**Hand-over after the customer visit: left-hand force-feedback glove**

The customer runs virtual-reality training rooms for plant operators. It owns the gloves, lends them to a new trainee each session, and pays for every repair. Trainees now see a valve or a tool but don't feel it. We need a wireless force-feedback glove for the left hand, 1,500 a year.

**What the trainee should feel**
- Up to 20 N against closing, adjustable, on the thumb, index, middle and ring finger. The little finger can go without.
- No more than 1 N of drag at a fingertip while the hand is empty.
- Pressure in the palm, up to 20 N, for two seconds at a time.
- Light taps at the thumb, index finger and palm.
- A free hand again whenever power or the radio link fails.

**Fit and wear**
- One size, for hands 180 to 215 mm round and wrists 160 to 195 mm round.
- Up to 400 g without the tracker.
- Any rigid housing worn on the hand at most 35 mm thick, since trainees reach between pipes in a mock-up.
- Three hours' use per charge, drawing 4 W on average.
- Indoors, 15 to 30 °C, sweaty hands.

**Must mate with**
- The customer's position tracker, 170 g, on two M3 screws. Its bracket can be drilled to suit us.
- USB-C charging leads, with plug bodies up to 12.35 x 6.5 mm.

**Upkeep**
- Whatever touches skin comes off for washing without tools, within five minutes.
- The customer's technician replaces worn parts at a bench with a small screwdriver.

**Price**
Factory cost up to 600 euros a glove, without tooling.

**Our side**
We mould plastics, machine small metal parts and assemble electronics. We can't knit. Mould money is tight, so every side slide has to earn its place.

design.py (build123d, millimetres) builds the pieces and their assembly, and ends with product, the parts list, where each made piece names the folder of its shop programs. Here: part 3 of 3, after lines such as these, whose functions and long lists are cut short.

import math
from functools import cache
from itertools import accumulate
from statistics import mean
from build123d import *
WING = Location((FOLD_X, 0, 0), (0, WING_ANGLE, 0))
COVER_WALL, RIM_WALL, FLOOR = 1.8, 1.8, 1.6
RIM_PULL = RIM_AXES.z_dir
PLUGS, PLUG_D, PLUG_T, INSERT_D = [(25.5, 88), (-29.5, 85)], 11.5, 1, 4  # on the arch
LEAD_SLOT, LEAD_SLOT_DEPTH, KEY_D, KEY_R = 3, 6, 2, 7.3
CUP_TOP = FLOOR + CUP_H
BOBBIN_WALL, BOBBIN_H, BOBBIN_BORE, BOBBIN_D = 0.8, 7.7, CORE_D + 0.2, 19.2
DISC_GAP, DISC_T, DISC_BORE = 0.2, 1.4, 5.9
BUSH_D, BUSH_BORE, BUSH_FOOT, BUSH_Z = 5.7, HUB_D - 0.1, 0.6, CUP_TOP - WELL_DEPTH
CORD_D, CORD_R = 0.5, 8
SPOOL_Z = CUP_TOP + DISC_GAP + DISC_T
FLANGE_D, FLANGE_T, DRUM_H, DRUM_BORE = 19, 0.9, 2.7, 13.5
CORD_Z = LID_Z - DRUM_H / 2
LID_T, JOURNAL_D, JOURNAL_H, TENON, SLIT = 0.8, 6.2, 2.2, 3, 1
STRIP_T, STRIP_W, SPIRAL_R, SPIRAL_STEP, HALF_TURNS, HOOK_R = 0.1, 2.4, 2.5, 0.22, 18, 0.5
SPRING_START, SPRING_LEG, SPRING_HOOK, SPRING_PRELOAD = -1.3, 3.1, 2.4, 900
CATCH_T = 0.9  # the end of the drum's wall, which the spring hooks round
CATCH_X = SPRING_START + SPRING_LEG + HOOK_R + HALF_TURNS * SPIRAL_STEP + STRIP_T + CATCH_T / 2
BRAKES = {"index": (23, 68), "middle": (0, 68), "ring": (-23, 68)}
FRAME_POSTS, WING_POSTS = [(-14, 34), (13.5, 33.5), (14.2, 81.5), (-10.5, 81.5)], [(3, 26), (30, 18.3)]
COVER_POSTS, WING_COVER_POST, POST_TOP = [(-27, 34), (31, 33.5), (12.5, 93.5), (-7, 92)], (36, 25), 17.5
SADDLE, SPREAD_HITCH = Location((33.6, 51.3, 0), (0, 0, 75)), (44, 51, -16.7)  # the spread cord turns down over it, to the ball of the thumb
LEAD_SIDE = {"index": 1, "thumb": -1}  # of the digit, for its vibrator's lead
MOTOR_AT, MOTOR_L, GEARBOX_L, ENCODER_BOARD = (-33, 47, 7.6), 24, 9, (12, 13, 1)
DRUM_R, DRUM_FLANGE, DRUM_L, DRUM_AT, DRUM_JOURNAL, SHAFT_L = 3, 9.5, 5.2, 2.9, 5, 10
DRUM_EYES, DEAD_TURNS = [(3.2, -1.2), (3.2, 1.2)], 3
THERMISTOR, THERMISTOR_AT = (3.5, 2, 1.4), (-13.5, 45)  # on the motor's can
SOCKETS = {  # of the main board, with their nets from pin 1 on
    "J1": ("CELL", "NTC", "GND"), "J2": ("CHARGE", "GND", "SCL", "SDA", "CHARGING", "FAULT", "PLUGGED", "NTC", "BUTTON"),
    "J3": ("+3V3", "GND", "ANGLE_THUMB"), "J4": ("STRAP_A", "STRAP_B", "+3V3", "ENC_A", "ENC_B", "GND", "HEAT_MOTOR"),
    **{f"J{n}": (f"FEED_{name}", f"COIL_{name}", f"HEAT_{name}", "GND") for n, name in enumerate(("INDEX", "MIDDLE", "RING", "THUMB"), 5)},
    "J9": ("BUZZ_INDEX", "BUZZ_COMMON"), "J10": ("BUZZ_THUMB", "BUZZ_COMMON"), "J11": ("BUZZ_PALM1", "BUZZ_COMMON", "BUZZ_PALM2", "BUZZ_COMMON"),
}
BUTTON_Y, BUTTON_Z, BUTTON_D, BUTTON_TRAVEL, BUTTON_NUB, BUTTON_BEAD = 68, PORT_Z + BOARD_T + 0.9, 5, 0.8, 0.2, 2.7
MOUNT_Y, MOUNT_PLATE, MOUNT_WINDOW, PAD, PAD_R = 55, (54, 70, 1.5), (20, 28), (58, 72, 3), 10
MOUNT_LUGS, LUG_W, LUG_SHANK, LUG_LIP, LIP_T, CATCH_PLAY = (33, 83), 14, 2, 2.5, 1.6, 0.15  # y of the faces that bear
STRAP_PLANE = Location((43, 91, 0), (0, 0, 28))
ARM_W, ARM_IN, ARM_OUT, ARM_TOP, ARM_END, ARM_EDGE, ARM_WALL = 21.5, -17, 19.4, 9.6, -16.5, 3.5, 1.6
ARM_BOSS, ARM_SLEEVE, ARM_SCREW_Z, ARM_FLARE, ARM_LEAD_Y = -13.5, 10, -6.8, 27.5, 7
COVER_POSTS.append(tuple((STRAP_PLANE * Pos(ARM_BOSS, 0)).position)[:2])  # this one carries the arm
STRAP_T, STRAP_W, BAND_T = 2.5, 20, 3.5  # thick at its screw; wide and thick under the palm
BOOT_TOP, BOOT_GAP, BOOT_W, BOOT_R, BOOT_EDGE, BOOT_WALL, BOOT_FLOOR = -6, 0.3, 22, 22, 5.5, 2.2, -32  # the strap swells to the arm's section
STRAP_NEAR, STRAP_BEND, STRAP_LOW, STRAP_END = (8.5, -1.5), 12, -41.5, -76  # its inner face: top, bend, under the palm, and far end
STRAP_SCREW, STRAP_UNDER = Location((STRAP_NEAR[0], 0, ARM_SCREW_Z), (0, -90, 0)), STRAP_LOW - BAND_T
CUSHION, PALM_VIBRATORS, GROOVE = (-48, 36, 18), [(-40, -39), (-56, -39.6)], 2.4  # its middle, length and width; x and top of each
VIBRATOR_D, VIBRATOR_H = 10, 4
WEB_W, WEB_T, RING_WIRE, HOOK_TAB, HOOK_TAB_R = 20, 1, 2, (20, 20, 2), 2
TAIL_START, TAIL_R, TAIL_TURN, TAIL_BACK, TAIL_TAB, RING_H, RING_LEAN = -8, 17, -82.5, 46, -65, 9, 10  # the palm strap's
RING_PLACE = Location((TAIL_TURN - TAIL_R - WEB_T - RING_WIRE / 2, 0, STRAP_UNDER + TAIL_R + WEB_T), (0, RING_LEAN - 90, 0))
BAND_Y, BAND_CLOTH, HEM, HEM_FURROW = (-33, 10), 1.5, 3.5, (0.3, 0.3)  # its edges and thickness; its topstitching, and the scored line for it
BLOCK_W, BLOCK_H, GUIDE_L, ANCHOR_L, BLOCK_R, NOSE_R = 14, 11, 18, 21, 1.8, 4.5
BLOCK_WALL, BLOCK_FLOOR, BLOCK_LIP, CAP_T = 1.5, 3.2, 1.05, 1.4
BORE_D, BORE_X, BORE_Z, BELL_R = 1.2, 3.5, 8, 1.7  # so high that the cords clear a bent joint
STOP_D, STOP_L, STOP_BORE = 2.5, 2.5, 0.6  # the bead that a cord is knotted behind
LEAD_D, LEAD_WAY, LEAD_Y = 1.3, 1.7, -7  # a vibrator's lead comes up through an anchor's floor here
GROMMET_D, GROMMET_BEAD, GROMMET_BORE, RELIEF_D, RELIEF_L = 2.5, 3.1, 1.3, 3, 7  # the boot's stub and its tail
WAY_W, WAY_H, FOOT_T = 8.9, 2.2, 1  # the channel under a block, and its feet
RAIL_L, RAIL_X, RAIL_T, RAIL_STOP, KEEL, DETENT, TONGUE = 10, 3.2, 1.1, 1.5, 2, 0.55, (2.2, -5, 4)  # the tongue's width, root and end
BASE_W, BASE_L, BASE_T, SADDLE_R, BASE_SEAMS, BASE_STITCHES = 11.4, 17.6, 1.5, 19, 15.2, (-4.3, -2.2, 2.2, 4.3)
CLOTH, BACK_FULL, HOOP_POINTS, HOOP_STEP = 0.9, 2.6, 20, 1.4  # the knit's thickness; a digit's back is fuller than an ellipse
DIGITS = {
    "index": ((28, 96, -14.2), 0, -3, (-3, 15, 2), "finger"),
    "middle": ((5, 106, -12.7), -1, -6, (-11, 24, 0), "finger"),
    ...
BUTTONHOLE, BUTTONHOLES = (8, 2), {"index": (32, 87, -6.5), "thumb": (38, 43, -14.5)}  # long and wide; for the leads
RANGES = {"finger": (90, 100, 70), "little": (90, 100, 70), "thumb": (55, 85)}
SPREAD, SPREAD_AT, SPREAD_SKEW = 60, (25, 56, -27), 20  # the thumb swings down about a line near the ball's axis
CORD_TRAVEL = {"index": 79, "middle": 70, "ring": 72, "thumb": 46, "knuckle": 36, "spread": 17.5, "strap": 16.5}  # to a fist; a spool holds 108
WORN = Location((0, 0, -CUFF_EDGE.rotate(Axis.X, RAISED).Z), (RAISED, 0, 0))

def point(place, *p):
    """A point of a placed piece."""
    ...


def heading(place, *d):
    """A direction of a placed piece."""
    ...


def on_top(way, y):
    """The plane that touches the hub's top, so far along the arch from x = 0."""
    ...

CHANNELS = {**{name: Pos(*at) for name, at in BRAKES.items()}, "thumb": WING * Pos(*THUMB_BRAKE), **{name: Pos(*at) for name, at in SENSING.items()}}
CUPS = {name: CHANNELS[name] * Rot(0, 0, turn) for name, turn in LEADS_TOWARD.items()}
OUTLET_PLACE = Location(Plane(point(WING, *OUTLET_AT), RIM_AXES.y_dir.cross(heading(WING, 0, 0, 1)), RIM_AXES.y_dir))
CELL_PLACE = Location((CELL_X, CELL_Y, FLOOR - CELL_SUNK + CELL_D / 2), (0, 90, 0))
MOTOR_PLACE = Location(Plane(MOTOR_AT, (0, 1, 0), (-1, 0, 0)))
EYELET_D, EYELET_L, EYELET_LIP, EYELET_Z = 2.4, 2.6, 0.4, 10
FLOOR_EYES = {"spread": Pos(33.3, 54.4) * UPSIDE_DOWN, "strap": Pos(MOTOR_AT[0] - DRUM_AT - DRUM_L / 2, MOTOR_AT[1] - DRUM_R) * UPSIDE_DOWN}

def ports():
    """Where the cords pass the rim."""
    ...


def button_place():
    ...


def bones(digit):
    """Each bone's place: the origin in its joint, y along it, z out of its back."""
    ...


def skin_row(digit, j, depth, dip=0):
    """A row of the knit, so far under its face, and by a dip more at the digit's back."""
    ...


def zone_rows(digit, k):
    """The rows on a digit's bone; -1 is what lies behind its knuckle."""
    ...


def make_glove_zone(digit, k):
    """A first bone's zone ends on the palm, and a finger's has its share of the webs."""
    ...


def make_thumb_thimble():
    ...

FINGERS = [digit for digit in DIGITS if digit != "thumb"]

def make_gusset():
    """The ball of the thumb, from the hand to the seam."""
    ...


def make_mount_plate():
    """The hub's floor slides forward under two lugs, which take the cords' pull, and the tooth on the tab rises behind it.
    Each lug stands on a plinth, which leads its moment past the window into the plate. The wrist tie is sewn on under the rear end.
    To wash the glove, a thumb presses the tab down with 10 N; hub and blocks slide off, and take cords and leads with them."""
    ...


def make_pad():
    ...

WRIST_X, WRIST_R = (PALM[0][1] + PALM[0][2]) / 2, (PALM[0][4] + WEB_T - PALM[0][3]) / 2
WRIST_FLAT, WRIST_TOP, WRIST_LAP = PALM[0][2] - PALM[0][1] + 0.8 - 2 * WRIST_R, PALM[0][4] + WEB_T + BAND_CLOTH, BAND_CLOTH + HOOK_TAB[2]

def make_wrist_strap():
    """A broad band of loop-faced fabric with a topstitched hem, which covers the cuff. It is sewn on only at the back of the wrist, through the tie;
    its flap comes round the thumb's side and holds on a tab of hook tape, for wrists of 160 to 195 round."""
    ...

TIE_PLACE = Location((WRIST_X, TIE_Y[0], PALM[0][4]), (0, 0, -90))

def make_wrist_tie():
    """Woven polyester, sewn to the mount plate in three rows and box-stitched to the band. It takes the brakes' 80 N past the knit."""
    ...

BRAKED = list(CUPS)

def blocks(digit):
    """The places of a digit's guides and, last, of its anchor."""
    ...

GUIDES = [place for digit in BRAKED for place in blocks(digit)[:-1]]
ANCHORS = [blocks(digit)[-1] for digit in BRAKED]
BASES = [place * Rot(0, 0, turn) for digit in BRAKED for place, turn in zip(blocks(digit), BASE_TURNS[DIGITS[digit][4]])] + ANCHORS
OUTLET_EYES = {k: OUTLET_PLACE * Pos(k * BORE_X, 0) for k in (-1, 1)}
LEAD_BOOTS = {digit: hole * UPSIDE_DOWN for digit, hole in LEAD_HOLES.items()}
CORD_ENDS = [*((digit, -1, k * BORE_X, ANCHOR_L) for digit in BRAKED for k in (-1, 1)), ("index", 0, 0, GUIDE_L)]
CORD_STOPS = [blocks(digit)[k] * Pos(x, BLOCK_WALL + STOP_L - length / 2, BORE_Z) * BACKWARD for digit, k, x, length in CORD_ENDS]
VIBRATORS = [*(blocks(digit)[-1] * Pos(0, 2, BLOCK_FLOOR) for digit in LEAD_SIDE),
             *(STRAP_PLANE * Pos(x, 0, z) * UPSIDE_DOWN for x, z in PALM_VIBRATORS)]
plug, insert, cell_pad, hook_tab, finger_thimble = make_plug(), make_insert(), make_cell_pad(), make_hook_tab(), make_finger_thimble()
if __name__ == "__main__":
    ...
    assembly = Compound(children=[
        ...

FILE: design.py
        Location() * make_glove_zone("little", 1),  # Glove little second-1
        Location() * make_glove_zone("little", 2),  # Glove little tip-1
        Location() * make_gusset(),  # Thumb gusset-1
        Location() * make_glove_zone("thumb", 0),  # Glove thumb knuckle-1
        Location() * make_glove_zone("thumb", 1),  # Glove thumb tip-1
        *[bones(digit)[-1] * finger_thimble for digit in BRAKES],  # Finger thimble
        bones("thumb")[-1] * make_thumb_thimble(),  # Thumb thimble-1
        Pos(0, MOUNT_Y, -PAD[2]) * make_mount_plate(),  # Mount plate-1
        Pos(0, MOUNT_Y, -PAD[2]) * make_pad(),  # Hand pad-1
        Location() * make_wrist_strap(),  # Wrist strap-1
        TIE_PLACE * make_wrist_tie(),  # Wrist tie-1
        Pos(WRIST_X - WRIST_LAP / 8, BAND_Y[1] - HOOK_TAB[1] / 2 - 1, WRIST_TOP) * hook_tab,  # Hook tab-2
    ])
    assembly.location = WORN

    BLACK, WHITE, KNIT = "#303133 plastic", "#f0f0ec plastic", "#434754 fabric"
    made = {
        ("PC-ABS", BLACK): ["Lower shell", "Cover", "Strap arm", "Guide cap", "Anchor cap"],
        ("PC-ABS", WHITE): ["Rim", "Thumb outlet", "Anchor"],
        ("acetal (POM)", WHITE): ["Guide", "Spool", "Spool lid", "Strap drum"],
        ("PA6", "#26282c plastic"): ["Mount plate"],
        ("PA6", "#434754 plastic"): ["Block base"],
        ("PA6-GF30", "grey plastic"): ["Frame", "Wing frame", "Bobbin"],
        ("PA6-GF30", BLACK): ["Strap clamp"],
        ("TPU", BLACK): ["Mount plug", "Button", "Lead boot", "Finger thimble", "Thumb thimble"],
        ("TPU", "#22a9cf plastic"): ["Palm strap"],
        ("PC", "#5ab8f0 plastic"): ["Light pipe"],
        ("free-cutting steel 11SMnPb30", "nickel"): ["Brake cup"],
        ("steel DC01", "nickel"): ["Brake disc"],
        ("stainless steel 304", "stainless steel"): ["Axle", "Release spring"],
        ("brass C360", "brass"): ["Brake bush"],
        ("stainless spring steel 301", "stainless steel"): ["Spiral spring"],
        ("FR4", "green"): ["Main board", "Thumb board", "Port board"],
        ("foam", "black foam"): ["Hand pad", "Cell pad"],
        ("fabric", "#202124 fabric"): ["Wrist strap", "Wrist tie", "Strap tail", "Hook tab"],
    }
    pieces = {name: {"folder": name.lower().replace(" ", "_"), "material": material, "finish": finish}
              for (material, finish), names in made.items() for name in names}
    pieces["Spiral spring"]["flexible"] = True
    gear_motor = "N20 gear motor 3 V 150:1 with Hall encoder, 0.9 A stalled"
    links = {digit: [f"{digit} {name}" for name in (("knuckle", "tip") if digit == "thumb" else ("knuckle", "second", "tip"))] for digit in DIGITS}
    knit_zones = ["Glove", "Thumb gusset", *(f"Glove {link}" for digit in DIGITS for link in links[digit])]
    pieces |= {
        **{zone: {"bought": "knitted liner glove, brushed nylon and elastane, seamless fingers and set-in thumb, size 9, left",
                  "material": "fabric", "finish": KNIT} for zone in knit_zones},
        "Cord stop": {"bought": "brass bead 2.5 x 2.5 with 0.6 bore", "material": "brass", "finish": "nickel", "grams": 0.1},
        "Motor thermistor": {"bought": "NTC thermistor 10k, epoxy bead with insulated leads", "material": "ceramic", "finish": "black", "grams": 0.03},
        "Insert": {"bought": "INSERT M3x4"},
        "Magnet": {"bought": "MAGNET 3x1"},  # magnetised across its diameter
        "Frame screw": {"bought": "TAPPING 2.2x9"},
        "Shell screw": {"bought": "TAPPING 2.2x6.5"},
        "Cup screw": {"bought": "countersunk cross-head screw ISO 7046 M2x4 with locking patch", "material": "steel", "finish": "zinc steel",
                      "grams": 0.13, "threads": [{"male": True, "d": 2, "pitch": 0.4, "from": [0, 0, -1], "to": [0, 0, -4]}]},
        "Floor screw": {"bought": "countersunk tapping screw ISO 7050 ST2.2x6.5", "material": "steel", "finish": "zinc steel", "grams": 0.18,
                        "threads": [{"male": True, "d": 2.2, "pitch": -0.8, "from": [0, 0, -1], "to": [0, 0, -6.5]}]},
        "Eyelet": {"bought": "flanged ceramic thread eyelet 1.2 x 2.4 x 3", "material": "ceramic", "finish": "white", "grams": 0.04},
        "Coil winding": {"bought": "enamelled copper wire 0.224 mm, 280 turns: brake solenoid coil 6.1 ohm 0.35 A with 10k thermistor",
                         "material": "copper", "finish": "copper", "grams": 5.3},
        "Cell": {"bought": "protected Li-ion 18650 cell 3.6 V 3400 mAh with thermistor and leads", "material": "steel",
                 "finish": "#2f7f4f plastic", "grams": 48},
        "Strap motor": {"bought": gear_motor, "material": "steel", "finish": "nickel", "grams": 10.5},
        "Motor shaft": {"bought": gear_motor, "material": "steel", "finish": "steel", "grams": 0.7},
        "Vibrator": {"bought": "linear resonant actuator 10 x 4, 2 V 170 Hz, with solder tabs", "material": "steel", "finish": "nickel", "grams": 1.5},
        "Strap ring": {"bought": "welded triangle ring for 20 mm webbing", "material": "steel", "finish": "blackened steel", "grams": 1.4},
    }

    def at(place, *p):
        return [round(v, 3) for v in point(WORN * place, *p)]

    def way(place, *d):
        return [round(v, 6) for v in heading(WORN * place, *d).normalized()]

    def copies(name, *numbers):
        return [f"{name}-{n}" for n in numbers]

    HAND = Location()
    bodies, joints, joins, couples, stops, springs = {"hub": []}, [], [], [], [], []
    sleeves = {digit: [f"Glove {link}-1" for link in links[digit]] for digit in DIGITS}
    spool_turn = {name: math.degrees(CORD_TRAVEL[name] / CORD_R) for name in CHANNELS}

    # A digit's joints are closed together by the wearer's own tendons; the cords only measure and resist their sum
    bodies["thumb spread"] = ["Thumb gusset-1"]
    joints.append({"name": "thumb spread", "type": "hinge", "on": "hub", "moves": "thumb spread", "at": at(HAND, *SPREAD_AT),
                   "axis": way(Rot(0, 0, SPREAD_SKEW), 0, 1, 0),
                   "range": [0, SPREAD], "flexes": "Thumb gusset-1", "holds_by": "hand"})

    for digit, (_, _, _, bends, kind) in DIGITS.items():
        parent = "thumb spread" if digit == "thumb" else "hub"
        for link, knit, bone, bend, whole in zip(links[digit], sleeves[digit], bones(digit),
                                                 (0, *(max(bend, 0) for bend in bends[1:])), RANGES[kind]):
            bodies[link] = [knit]
            joints.append({"name": link, "type": "hinge", "on": parent, "moves": link, "at": at(bone, 0, 0, 0), "axis": way(bone, -1, 0, 0),
                           "range": [-bend, whole - bend], "flexes": knit,
                           "holds_by": "hand"} | ({"after": {"thumb spread": SPREAD}} if digit == "thumb" else {}))
            if digit in BRAKED and link != links[digit][0]:
                couples.append({"follows": link, "drive": links[digit][0], "ratio": (whole - bend) / RANGES[kind][0], "cable": True})
            parent = link
    carried = [("Guide", n, link) for n, link in enumerate((link for digit in BRAKED for link in links[digit][:-1]), 1)]
    carried += [("Anchor", n, links[digit][-1]) for n, digit in enumerate(BRAKED, 1)]
    for k, (name, n, link) in enumerate(carried, 1):
        joins += [[f"Block base-{k}", bodies[link][0], "sew"], [f"{name}-{n}", f"Block base-{k}", "snap"], [f"{name} cap-{n}", f"{name}-{n}", "snap"]]
        bodies[link] += [f"{name}-{n}", f"Block base-{k}", f"{name} cap-{n}"]
    thimbles = dict(zip(BRAKED, [*copies("Finger thimble", 1, 2, 3), "Thumb thimble-1"]))
    for digit, copy in thimbles.items():
        bodies[links[digit][-1]].append(copy)
        joins.append([copy, sleeves[digit][-1], "sew"])
    for n, digit in enumerate(LEAD_SIDE, 1):
        bodies[links[digit][-1]].append(f"Vibrator-{n}")
    for n, (digit, k, *_) in enumerate(CORD_ENDS, 1):
        bodies[links[digit][k]].append(f"Cord stop-{n}")

    # The thumb's cords also pay out 32 as it swings down, which the controller subtracts
    drawn_by = {**{digit: (links[digit][0], RANGES[DIGITS[digit][4]][0]) for digit in BRAKED}, "knuckle": ("index knuckle", RANGES["finger"][0]),
                "spread": ("thumb spread", SPREAD)}
    for n, (name, place) in enumerate(CHANNELS.items(), 1):
        reel, brake = f"{name} spool", f"{name} brake"
        bodies[reel] = [f"Spool-{n}", f"Spool lid-{n}", f"Magnet-{n}"]
        joints.append({"name": reel, "type": "hinge", "on": "hub", "moves": reel, "at": at(place, 0, 0, SPOOL_Z), "axis": way(place, 0, 0, 1)})
        couples.append({"follows": reel, "drive": drawn_by[name][0], "ratio": spool_turn[name] / drawn_by[name][1], "cable": True})
        springs.append({"copy": f"Spiral spring-{n}", "from": ["hub", at(place, SPRING_START, 0, CORD_Z)],
                        "to": [reel, at(place, CATCH_X + CATCH_T / 2 + STRIP_T, HOOK_R - SPRING_HOOK, CORD_Z)]})
        joins += [[f"Spool lid-{n}", f"Spool-{n}", "press"], [f"Magnet-{n}", f"Spool lid-{n}", "press"],
                  [f"Axle-{n}", *((f"Brake cup-{n}", "press") if name in BRAKED else ("Lower shell-1", "glue"))]]
        if name in BRAKED:
            bodies[reel].append(f"Brake bush-{n}")
            bodies[brake] = [f"Brake disc-{n}"]
            springs.append({"copy": f"Release spring-{n}", "from": [reel, at(place, 0, 0, BUSH_Z + BUSH_FOOT)],
                            "to": [brake, at(place, 0, 0, CUP_TOP + DISC_GAP)]})
            joints.append({"name": brake, "type": "slide", "on": reel, "moves": brake, "at": at(place, 0, 0, CUP_TOP + DISC_T / 2),
                           "axis": way(place, 0, 0, -1), "range": [0, DISC_GAP]})
            stops += [{"joint": brake, "at": DISC_GAP, "between": [f"Brake disc-{n}", f"Brake cup-{n}"]},
                      {"joint": brake, "at": 0, "between": [f"Brake disc-{n}", f"Spool-{n}"]}]
            joins += [[f"Coil winding-{n}", f"Bobbin-{n}", "linked"], [f"Bobbin-{n}", f"Brake cup-{n}", "glue"],
                      [f"Brake bush-{n}", f"Spool-{n}", "press"]]

    # The strap bends along its length
    # The drum takes up what this saves of the slanting cord between the hub's floor and the knot.
    pivot, knot = STRAP_PLANE * Pos(STRAP_SCREW.position), point(RING_PLACE, RING_H, 0, 0) - STRAP_SCREW.position
    strap_swing = math.degrees(CORD_TRAVEL["strap"] / knot.length)
    slack, tight = ((point(pivot * Rot(0, swing, 0), *knot) - FLOOR_EYES["strap"].position).length for swing in (0, strap_swing))
    drum_turn = math.degrees((slack - tight) / DRUM_R)
    bodies |= {"strap drum": ["Motor shaft-1", "Strap drum-1"], "button": ["Button-1"],
               "palm strap": ["Palm strap-1", "Vibrator-3", "Vibrator-4", "Strap tail-1", "Hook tab-1", "Strap ring-1"]}
    joints += [
        {"name": "strap drum", "type": "hinge", "on": "hub", "moves": "strap drum", "at": at(MOTOR_PLACE, 0, 0, 0), "axis": way(MOTOR_PLACE, 0, 0, 1),
         "range": [0, drum_turn]},
        {"name": "palm strap", "type": "hinge", "on": "hub", "moves": "palm strap", "at": at(pivot, 0, 0, 0), "axis": way(pivot, 0, 1, 0),
         "range": [0, strap_swing], "flexes": "Palm strap-1"},
        {"name": "button", "type": "slide", "on": "hub", "moves": "button", "at": at(button_place(), 0, 0, 0), "axis": way(HAND, 1, 0, 0),
         "range": [0, BUTTON_TRAVEL]},  # the switch's own spring brings it back
    ]
    stops += [{"joint": "button", "at": 0, "between": ["Button-1", "Rim-1"]},
              {"joint": "button", "at": BUTTON_TRAVEL, "between": ["Button-1", "Port board-1"]}]
    couples.append({"follows": "palm strap", "drive": "strap drum", "ratio": strap_swing / drum_turn, "cable": True})
    joins += [
        ["Strap drum-1", "Motor shaft-1", "press"], ["Light pipe-1", "Cover-1", "glue"], ["Thumb outlet-1", "Rim-1", "glue"],
        ["Vibrator-1", "Anchor-1", "glue"], ["Vibrator-2", "Anchor-4", "glue"],
        ["Vibrator-3", "Palm strap-1", "glue"], ["Vibrator-4", "Palm strap-1", "glue"], ["Strap tail-1", "Palm strap-1", "sew"],
        ["Hook tab-1", "Strap tail-1", "sew"], ["Motor thermistor-1", "Strap motor-1", "glue"],
        ["Mount plate-1", "Wrist tie-1", "sew"], ["Wrist tie-1", "Wrist strap-1", "sew"],
        ["Lead boot-1", "Lower shell-1", "snap"], ["Lead boot-2", "Lower shell-1", "snap"],
        ["Mount plate-1", "Glove-1", "sew"], ["Hand pad-1", "Mount plate-1", "glue"], ["Mount plate-1", "Lower shell-1", "snap"],
        ["Wrist strap-1", "Glove-1", "sew"], ["Hook tab-2", "Wrist strap-1", "sew"],
        *([f"Eyelet-{n}", wall, "glue"] for n, wall in enumerate(["Rim-1"] * len(ports()) + ["Thumb outlet-1"] * 2 + ["Lower shell-1"] * 2, 1)),
        *(join for n in (1, 2)  # the knurled inserts are pressed in hot
          for join in ([f"Insert-{n}", "Cover-1", "press"], [f"Mount plug-{n}", f"Insert-{n}", "press"], [f"Cell pad-{n}", "Cell-1", "glue"])),
    ]

    # Cords of braided polyethylene. A braked spool's two are one length, doubled round the post in the drum's wall, with no knot there;
    # a sensing spool's has a spliced eye on that post. Each end has a bead behind the rear wall of its anchor or guide,
    # and a figure-of-eight knot behind that, which isn't drawn. The bead overlaps the bore by 0.65: 3 MPa in use, 13 at the proof load of 100 N a digit.
    # The spread cord, which bears 0.5 N, ends in a knotted loop that is hitched to a bar tack on the ball of the thumb.
    # The strap's cord is tied through two eyes in its drum, where the dead turns leave 3 N of its 20, and hitched to the ring.
    def cord(*stations, wound=21):
        """Beyond the stations on its drum it runs taut from one to the next."""
        given = [(body, point(place, *p)) for body, place, p in stations]
        taut = given[:wound + 1]
        for (body, a), (next_body, b) in zip(given[wound:], given[wound + 1:]):
            step = (b - a).normalized()
            taut += [(body, a + step), (next_body, b - step)] * ((b - a).length > 6) + [(next_body, b)]
        runs = [b - a for (_, a), (_, b) in zip(taut, taut[1:])]
        return {"d": CORD_D, "finish": "#5c6068 cord",
                "through": [[body, at(HAND, *p), way(HAND, *(a + b))] for (body, p), a, b in zip(taut, runs[:1] + runs, runs + runs[-1:])]}

    def off_spool(name, turn, side=1):
        """From behind the post, out through the slit beside it, and over two turns round the drum."""
        slit, inner = side * (TENON + SLIT) / 2, (DRUM_BORE - CORD_D) / 2 - 0.05
        step = (turn + 720 + 70 - math.degrees(slit / CORD_R)) / 18
        wound = [("hub", CHANNELS[name] * Rot(0, 0, turn - step * k), (CORD_R, 0, CORD_Z + side * (0.25 + 0.04 * k))) for k in range(18, -1, -1)]
        tied = [(f"{name} spool", CHANNELS[name], (x, -math.sqrt(r * r - x * x), CORD_Z + side)) for x, r in ((0, inner), (slit, inner), (slit, CORD_R))]
        return [*tied, *wound, ("hub", wound[-1][1], (CORD_R, 3, CORD_Z + side * 0.25))]

    def through_eye(place):
        return [("hub", place, (0, 0, z)) for z in (-EYELET_L - 0.2, EYELET_LIP + 0.2)]

    def through_blocks(digit, x, count=3):
        stations = [(link, place, (x, k * (ANCHOR_L if link.endswith("tip") else GUIDE_L) / 2, BORE_Z))
                    for link, place in zip(links[digit][:count], blocks(digit)) for k in (-1, 1)]
        link, place, (_, y, _) = stations.pop()
        return [*stations, (link, place, (x, BLOCK_WALL + STOP_L - y, BORE_Z))]

    eyes = ports() | {f"thumb {k}": place for k, place in OUTLET_EYES.items()}
    past_post = {("index", 1): [("hub", Pos(*COVER_POSTS[-1]) * Rot(0, 0, 12), (-3.8, 0, CORD_Z - 1))]}
    cables = [cord(*off_spool(digit, turn, k), *past_post.get((digit, k), []), *through_eye(eyes[f"{digit} {k}"]),
                   *through_blocks(digit, k * BORE_X))
              for digit, turn in (("index", 15), ("middle", 6), ("ring", 3), ("thumb", -20)) for k in (-1, 1)]
    cables += [
        cord(*off_spool("knuckle", 0), *(("hub", Pos(*FRAME_POSTS[2]) * Rot(0, 0, turn), (-2.7, 0, CORD_Z)) for turn in (0, -30)),
             ("hub", Pos(*COVER_POSTS[2]) * Rot(0, 0, -21), (3.8, 0, CORD_Z - 1)), *through_eye(eyes["knuckle"]), *through_blocks("index", 0, 1)),
        cord(*off_spool("spread", -15), *(("hub", SADDLE, (k, 0, CORD_Z - 0.9)) for k in (-1, 1.2)), *through_eye(FLOOR_EYES["spread"]),
             ("thumb spread", HAND, SPREAD_HITCH)),
        cord(*(("strap drum", MOTOR_PLACE, (*eye, DRUM_AT - CORD_D / 2)) for eye in DRUM_EYES),
             *(("hub", MOTOR_PLACE * Rot(0, 0, -90 * k), (DRUM_R, 0, DRUM_AT + 1.6 + k * CORD_D / 4)) for k in range(4 * DEAD_TURNS + 2)),
             *(("hub", MOTOR_PLACE, (-DRUM_R, y, DRUM_AT + DRUM_L / 2)) for y in (0, 2, MOTOR_AT[2] + 0.5)),
             ("palm strap", STRAP_PLANE * RING_PLACE, (RING_H + 0.8, 0, 0)), wound=4 * DEAD_TURNS + 4),
    ]

    def put(names, place=HAND, side=(0, 0, 1), travel=40):
        return {"put": [names] if isinstance(names, str) else names, "from": way(place, *side), "travel": travel}

    def slid(name, place, *moves):
        return {"put": [name], "path": [[round(v, 3) for v in heading(WORN * place, *move)] for move in moves]}

    def group(name, first_piece, *steps):
        return {"group": name, "steps": [{"put": first_piece if isinstance(first_piece, list) else [first_piece]}, *steps]}

    DOWN = (0, 0, -1)
    order = [{"put": ["Lower shell-1"]}, put(copies("Eyelet", 10, 11), HAND, DOWN, 6),
             group("strap", "Palm strap-1", put(copies("Vibrator", 3, 4), HAND, DOWN, 15), put("Strap arm-1", travel=20),
                   put("Strap clamp-1", STRAP_PLANE, (-1, 0, 0), 12), put(copies("Frame screw", 7, 8), STRAP_PLANE, (-1, 0, 0), 12)),
             slid("@strap", STRAP_PLANE, (0, 0, POST_TOP), (130, 0, 0))]
    order += [group("strap drive", ["Strap motor-1", "Motor shaft-1"], put("Strap drum-1", MOTOR_PLACE), put("Motor thermistor-1")),
              put("@strap drive"), put("Lead boot-1", HAND, DOWN, 10), put("Lead boot-2", WING, DOWN, 10)]
    for n, (name, place) in enumerate(CHANNELS.items(), 1):
        if name in BRAKED:
            order += [group(f"{name} coil", f"Bobbin-{n}", {"put": [f"Coil winding-{n}"], "in_place": "wound"}),
                      group(f"{name} magnet", f"Brake cup-{n}", *(put(c, place) for c in (f"Axle-{n}", f"@{name} coil"))),
                      put(f"@{name} magnet", place), put(f"Cup screw-{n}", place, DOWN, 12),
                      group(f"{name} rotor", f"Spool-{n}", *(put(f"{c}-{n}", place, DOWN, 15) for c in ("Brake disc", "Release spring", "Brake bush"))),
                      put(f"@{name} rotor", place)]
        else:
            order += [put(f"Axle-{n}", place), put(f"Spool-{n}", place)]
        order += [put(f"Spiral spring-{n}", place),
                  group(f"{name} lid", f"Spool lid-{n}", put(f"Magnet-{n}", place, DOWN, 10)), put(f"@{name} lid", place)]
    order += [
        group("cell", "Cell-1", put("Cell pad-1", CELL_PLACE), put("Cell pad-2", CELL_PLACE, DOWN)), put("@cell"),
        slid("Port board-1", HAND, (1.3, 0, 0), (0, 0, 40)), put(copies("Shell screw", 7, 8)),
        put("Wing frame-1", WING), put(copies("Floor screw", 1, 2), WING, DOWN, 12), put("Thumb board-1", WING),
        put(copies("Frame screw", 5, 6), WING),
        put("Frame-1"), put("Main board-1"), put(copies("Frame screw", 1, 2, 3, 4)),
        group("rim", "Rim-1", put("Thumb outlet-1", OUTLET_PLACE),
              *(put(f"Eyelet-{n}", place, travel=6) for n, place in enumerate(eyes.values(), 1))),
        put("@rim", HAND, RIM_PULL, 60), put("Button-1", HAND, (-1, 0, 0), 15),
        group("cover", "Cover-1", put("Light pipe-1", HAND, DOWN, 15),
              *(put(f"{piece}-{n}", Location(on_top(*spot))) for n, spot in enumerate(PLUGS, 1) for piece in ("Insert", "Mount plug"))),
        put("@cover"), put(copies("Shell screw", 1, 2, 3, 4, 5), HAND, DOWN), put("Shell screw-6", WING, DOWN),
        group("tail", "Strap ring-1", {"put": ["Strap tail-1"], "in_place": "threaded"}, put("Hook tab-1", STRAP_PLANE, (0, 1, 0), 25)),
        put("@tail", HAND, DOWN),
        group("wrist strap", "Wrist strap-1", put("Hook tab-2", HAND, (0, 1, 0), 25)),
        group("glove", [f"{zone}-1" for zone in knit_zones], *({"put": [copy], "along": sleeves[digit][-1]} for digit, copy in thimbles.items()),
              *(put(f"Block base-{k}", place) for k, place in enumerate(BASES, 1)),
              put("Wrist tie-1"), put("Mount plate-1"), put("Hand pad-1"), put("@wrist strap", HAND, (0, -1, 0), 50)),
        slid("@glove", HAND, (0, LUG_LIP + 0.2, 0), (0, 0, -9), (0, 150, 0)),  # its cuff is drawn back through the strap
        *(slid(f"{name}-{n}", place, (0, RAIL_L + 0.3, 0), (0, 0, 15)) for (name, n, _), place in zip(carried, BASES)),
        *(put(f"Cord stop-{n}", place, (0, 1, 0), 10) for n, place in enumerate(CORD_STOPS, 1)),
        put("Vibrator-1", VIBRATORS[0], travel=15), put("Vibrator-2", VIBRATORS[1], travel=15),
        *(put(f"{name} cap-{n}", place, travel=15) for (name, n, _), place in zip(carried, GUIDES + ANCHORS)),
    ]

    # Supply rails
    #   VBAT, 3.0 to 4.2 V: the protected cell, J1, through a 3 A fuse; 1.7 A with all brakes on, 2.5 A for a moment
    #   VDRIVE: VBAT through a cut-out, for brakes and motor. It is off in sleep, while the button is held, and from 55 C at any coil or the motor
    #   +3V3_MCU: an AP2112K that is always on, 0.02 A, for the controller, which sleeps until the button wakes it
    #   +3V3: an AP2112K that the controller switches, 0.1 A, for the inertial unit, the angle sensors, the thermistors and the motor's encoder
    #   +3V3_BUZZ: an AP2112K that is switched with it, 0.3 A, for the vibrators
    #   +3V3_COMPASS: an MCP1700 on the port board, from the cell through J2, 0.001 A, for the compass alone
    #   5 V: the USB-C socket on the port board, whose LTC4001 charges the cell with 0.74 A through a 1 A fuse, J2. Its timer ends the charge
    #     after 6.4 hours, whatever the load. J2 also brings the button, the compass, and plugged, charging and fault, which the blue light shows
    # Loads, each with its driver and lead
    #   index, middle, ring and thumb brake, pulsed to 0.35 A each, and their thermistors: an AO3400A with a flyback diode and a 0.5 A fuse, J5 to J8
    #   strap motor, its encoder and its thermistor: a MOSFET bridge behind a 0.75 A fuse and 1.8 ohm, so 0.6 A stalled: 0.06 N m, 20 N of cord, J4
    #   index, thumb and two palm vibrators, 0.08 A each: a MOSFET half bridge each and a common one; their regulator limits a short, J9 to J11
    #   angle sensors: five under the main board, and the thumb's on its own board, J3
    # The strap pulls with 0.6 A for 2 s in 20 at most, and holds with 0.3 A: 0.39 W, which warms the motor by 22 K.
    # A brake warms by 4 K a minute at 0.35 A; the controller reads the warmest of coils and motor, and eases off from 45 C.
    # The button is the stop, and a watchdog drops VDRIVE too: the brakes then run free, and a hand pulls the strap open or peels its tail off.
    # The compass is on the port board, 78 from the cell's axis, where 1.7 A gives under 2 uT. The heading runs on the gyro, which the wrist's
    # tracker corrects; the compass is read only while brakes, motor and charger are off, less the spools' magnets, known by their angles.
    def spots(*points, place=HAND):
        return [at(place, *p) for p in points]

    def lead_end(copy, place, spot, out, row):
        return {"on": copy, "by": "lead", "at": at(place, *spot), "out": way(place, *out), "row": way(place, *row)}

    def taped(copy, spot, along, place, after):
        return {"by": "tape", "on": copy, "at": at(place, *spot), "along": way(place, *along), "after": after}

    def board_plug(socket):
        return {"board": "Main board-1", "ref": socket, "after": "Frame screw-1", "fitted_in_place": True,
                "keyed": "by the colour of the second wire; black vibrator leads by where they come up"}

    def harness(name, socket, after, wire, amps, *runs, cover=None):
        """A run lists free lengths, points, holds and its end. The first starts at a socket of the main board, a second at the last hold."""
        ends, holds, laid, nets = {"plug": board_plug(socket)}, {}, [], SOCKETS[socket]

        def named(step):
            kind, known = ("hold", holds) if "along" in step else ("end", ends)
            known[f"{kind} {len(known)}"] = step
            return list(known)[-1]

        for run in runs:
            start = list(holds or ends)[-1]
            laid.append({"via": [start, *(named(step) if isinstance(step, dict) else step for step in run)]} | ({"cover": cover} if cover else {}))
        pins, signals = len(nets) // len(runs), SOCKETS["J2"][2:]
        colours = {"CELL": "red", "CHARGE": "red", "+3V3": "orange", "GND": "black", "NTC": "white", "STRAP_A": "red", "STRAP_B": "brown",
                   "SCL": "yellow", "SDA": "green", "CHARGING": "brown", "FAULT": "violet", "PLUGGED": "grey", "HEAT_MOTOR": "grey",
                   "ENC_A": "green", "COIL_INDEX": "yellow", "COIL_MIDDLE": "green", "COIL_THUMB": "white",
                   **{f"{net}_{brake.upper()}": colour for net, colour in (("FEED", "red"), ("HEAT", "grey")) for brake in BRAKED}}
        wires = [[net, f"plug.{k + 1}", f"end {k // pins + 1}.{k % pins + 1}", f"{wire} {'black' if cover else colours.get(net, 'blue')}",
                  0.01 if net in signals else amps] for k, net in enumerate(nets)]
        return {"name": name, "after": after, "ends": ends, "holds": holds, "runs": laid, "wires": wires}

    def coil_lead(name, socket, length, *points):
        n = BRAKED.index(name) + 1
        coil = lead_end(f"Coil winding-{n}", CUPS[name], (BOBBIN_D / 2 - 0.1, 0, CUP_TOP - LEAD_SLOT_DEPTH / 2), (1, 0, 0), (0, 0, 1))
        return harness(f"{name.capitalize()} brake", socket, f"Cup screw-{n}", "AWG30", 0.35, [length, *spots(*points), coil])

    def glued(copy, place, spot, along, after):
        return taped(copy, spot, along, place, after) | {"by": "glue"}

    def motor_lead():
        """The thermistor's wire goes with the motor's; its other leg is soldered to the encoder's ground."""
        lead = harness("Strap motor", "J4", "@strap drive", "AWG30", 0.6,
                       [26, *spots((-33, 46.5, 21), (-33, 51.3, 15.5)), taped("Strap motor-1", (-23, 51.2, 13.4), (1, 0, 0), HAND, "@strap drive"), 16,
                        lead_end("Strap motor-1", MOTOR_PLACE, (2, -6.8, -MOTOR_L - 0.3), (0.3, 0, 1), (1, 0, 0))])
        lead["ends"]["bead"] = lead_end("Motor thermistor-1", Pos(*THERMISTOR_AT, MOTOR_AT[2] + 5), (0, 0, THERMISTOR[2]), (0, 0.5, 1), (1, 0, 0))
        lead["runs"].append({"via": ["hold 0", 16, *spots((-17.5, 51.3, 15.5), (-13.5, 48.5, 17)), "bead"]})
        lead["wires"][-1:] = [["HEAT_MOTOR", "plug.7", "bead.1", "AWG30 grey", 0.001], ["GND", "end 1.6", "bead.2", "AWG30 black", 0.001]]
        return lead

    def digit_leads(digit, socket, n, inside, joint, lengths):
        """A pigtail leaves the hub through its boot. From the plug there, the digit's own lead goes in at a buttonhole, and lies inside the knit
        in tunnels of seam tape, beside the joints' axes, where a fist asks for little slack. It comes up through the anchor's floor, and is potted there.
        For washing it is unplugged, and drawn out with its anchor."""
        name, boot_place, anchor, vibrator = digit.capitalize(), LEAD_BOOTS[digit], blocks(digit)[-1], f"Vibrator-{n}"
        side, turn = HOOP_POINTS // 2 - LEAD_SIDE[digit] * HOOP_POINTS // 4, LEAD_SIDE[digit]
        half = lambda other, out: {"by": "PicoBlade 2", "mates": f"{name} {other}", "at": at(HAND, *joint), "out": way(HAND, 0, out, 0),
                                   "row": way(boot_place, 0, 1, 0), "fitted_in_place": True, "after": vibrator}
        wires = [[net, f"plug.{k}", f"end.{k}", "AWG32 PTFE flex black", 0.08] for k, net in enumerate(SOCKETS[socket], 1)]
        grip = {"by": f"Lead boot-{n}", "at": at(boot_place, RELIEF_L - 2, 0, RELIEF_D / 2), "along": way(boot_place, 1, 0, 0)}
        pigtail = {"name": f"{name} pigtail", "after": f"Lead boot-{n}", "ends": {"plug": board_plug(socket), "end": half("lead.plug", -1)},
                   "holds": {"boot": grip}, "wires": wires,
                   "runs": [["plug", *inside, *spots((0, 0, -FLOOR - 1), (0, 0, 0), place=boot_place), "boot", lengths[0], "end"]]}
        tunnels, via = {}, ["plug", lengths[1], at(HAND, *BUTTONHOLES[digit])]
        for k, zone in enumerate(sleeves[digit]):
            rows = zone_rows(digit, k)
            via += spots(*(skin_row(digit, rows[0] + j, CLOTH + 2.2)[side] for j in (-5, -1)))
            if zone != sleeves[digit][-1]:
                here, further = (skin_row(digit, rows[len(rows) // 2 + j], CLOTH + LEAD_D / 2)[side] for j in (-1, 0))
                tunnels[f"tunnel {k + 1}"] = taped(zone, here, further - here, HAND, vibrator)
                via += [f"tunnel {k + 1}", lengths[k + 2]]
        via += [at(HAND, skin_row(digit, rows[0], CLOTH + 1.8)[side + 3 * turn]),
                *spots((0, LEAD_Y - 1.5, -BASE_T - CLOTH - 1.5), (0, LEAD_Y, -BASE_T), place=anchor), "floor", lengths[-1], "end"]
        tunnels["floor"] = glued(f"Anchor-{BRAKED.index(digit) + 1}", anchor, (0, LEAD_Y, (WAY_H + BLOCK_FLOOR) / 2), (0, 0, 1), vibrator)
        solder = lead_end(vibrator, anchor, (0, 3, BLOCK_FLOOR + VIBRATOR_H + 0.4), (0, -1, 0.2), (1, 0, 0)) | {"by": "solder", "pitch": 1}
        return pigtail, {"name": f"{name} lead", "after": vibrator, "ends": {"plug": half("pigtail.end", 1), "end": solder}, "holds": tunnels,
                         "runs": [via], "wires": wires}

    def potted(x, z, along):
        return glued("Palm strap-1", STRAP_PLANE, (x, 0, z), along, "Frame screw-7")

    def palm_end(n, y):
        end = lead_end(f"Vibrator-{n}", VIBRATORS[n - 1], (-1, y, VIBRATOR_H + 0.4), (1, -y / 6, 0.05), (y / 6, 1, 0))
        return end | {"by": "solder", "pitch": 1, "after": "Frame screw-7"}

    harnesses = [
        harness("Cell", "J1", "@cell", "AWG24 silicone", 1.7,
                [29, *spots((-26, 25.5, 23.6)), lead_end("Cell-1", CELL_PLACE, (-7, 6.3, -34), (-0.7, 0.1, 0.7), (0, 1, 0))]),
        harness("Port", "J2", "Frame screw-1", "AWG28", 0.74,
                [28, *spots((-19.8, 82, 22.5), (-22, 88, 21.5), (-26, 92, 19)), {"board": "Port board-1", "ref": "J2"}]),
        harness("Thumb sensor", "J3", "Frame screw-1", "AWG30", 0.02,
                [35, *spots((36, 24, 20), (47, 20, 15.5)), {"board": "Thumb board-1", "ref": "J1"}]),
        motor_lead(),
        coil_lead("index", "J5", 28, (35, 62, 20.5), (37.5, 63.5, 12)),
        coil_lead("middle", "J6", 51, (-33, 54.5, 20), (-32, 55.2, 11), (-22, 55.3, 10.5), (-13, 57, 8)),
        coil_lead("ring", "J7", 30, (-34.5, 60, 19.5), (-34.5, 57, 11)),
        coil_lead("thumb", "J8", 42, (36, 40, 19), (42, 40, 5)),
        *digit_leads("index", "J9", 1, [35, *spots((31, 53, 22), (32, 58, 17), (32.5, 58.5, 8))], (32.5, 74, -3), (7, 53, 37, 35, 14)),
        *digit_leads("thumb", "J10", 2, [55, *spots((35, 14, 20)), *spots((3, 13.5, 14), (8, 13.5, 7), place=WING)], (38.3, 30, -8.7), (8, 65, 52, 14)),
        harness("Palm vibrators", "J11", "Frame screw-1", "AWG32", 0.08,
                [95, *spots((22.4, 81, 21), (21.8, 83, 12)),
                 *spots((ARM_IN - 2, ARM_LEAD_Y, 4), (-4, ARM_LEAD_Y, 4), (8, 0.5, 3.5), (14.3, 0, -4), (14.3, 0, -20), place=STRAP_PLANE),
                 potted(STRAP_NEAR[0] + STRAP_T + 1.6, BOOT_FLOOR, DOWN),
                 26.5, *spots((11.6, 0, -37.3), (4, 0, -42.3), (-3, 0, -43.7), place=STRAP_PLANE), potted(-8, STRAP_UNDER + GROOVE / 2, (-1, 0, 0)),
                 21.1, potted(-29, STRAP_UNDER + GROOVE / 2, (-1, 0, 0)), 11, palm_end(3, 2.5)],
                [27, palm_end(4, 0)], cover="twisted"),
    ]

    def grasp(share):
        little = {link: share * whole for link, whole in zip(links["little"], (80, 80, 60))}
        return {**{links[digit][0]: share * 90 for digit in BRAKES}, **little, "thumb spread": min(share * 80, SPREAD), "thumb knuckle": share * 45}

    product = {
        "name": "Force-feedback glove, left hand",
        "yearly": 1500,
        "pieces": pieces, "bodies": bodies, "joins": joins, "joints": joints, "stops": stops, "couples": couples, "springs": springs,
        "cables": cables, "harnesses": harnesses, "order": order,
        "drives": [{"joint": "strap drum", "by": ["Strap motor-1", "Motor shaft-1"], "rated": 0.04, "peak": 0.06, "speed": 400}],
        "tools": [{"on": "Cover-1", "at": at(Location(on_top(0, PLUGS[0][1])), 0, 0, 0), "payload_kg": 0.17}],  # a tracker on the two inserts
        "bends": [["Thumb gusset-1", "Palm strap-1"], *(["Glove-1", part] for part in bodies["palm strap"]),
                  *([strap, knit] for strap in ("Palm strap-1", "Strap tail-1", "Hook tab-1")
                    for knit in (*sleeves["thumb"], *(sleeves[digit][-1] for digit in FINGERS)))],
        "show": [
            {"light": True, "seconds": 0.4},
            {"move": grasp(0.5), "seconds": 1.5},
            {"move": {**{f"{name} brake": DISC_GAP for name in BRAKED}, "strap drum": 0.6 * drum_turn}, "seconds": 0.8},
            {"move": {**{f"{name} brake": 0 for name in BRAKED}, "strap drum": 0}, "seconds": 0.6},
            {"move": {"index knuckle": 0, "thumb spread": 0, "thumb knuckle": 0}, "seconds": 1.2},
            {"move": grasp(0), "seconds": 1.5},
        ],
        "stands": False, "mounted": ["Glove-1"],  # it is worn: the hand inside holds it
        "spec": {"grams": 371, "volts": 3.6, "watts": 4, "run_hours": 3,  # the mass is an estimate
                 "loads": [*({"on": f"Anchor-{n}", "newtons": 20, "way": way(place, 0, -1, 0), "at": at(place, 0, -ANCHOR_L / 2, BORE_Z)}
                             for n, place in enumerate(ANCHORS, 1)),
                           {"on": "Strap arm-1", "newtons": 20, "way": way(HAND, *DOWN), "at": at(STRAP_PLANE * STRAP_SCREW, 0, 0, -STRAP_T)}]},
    }
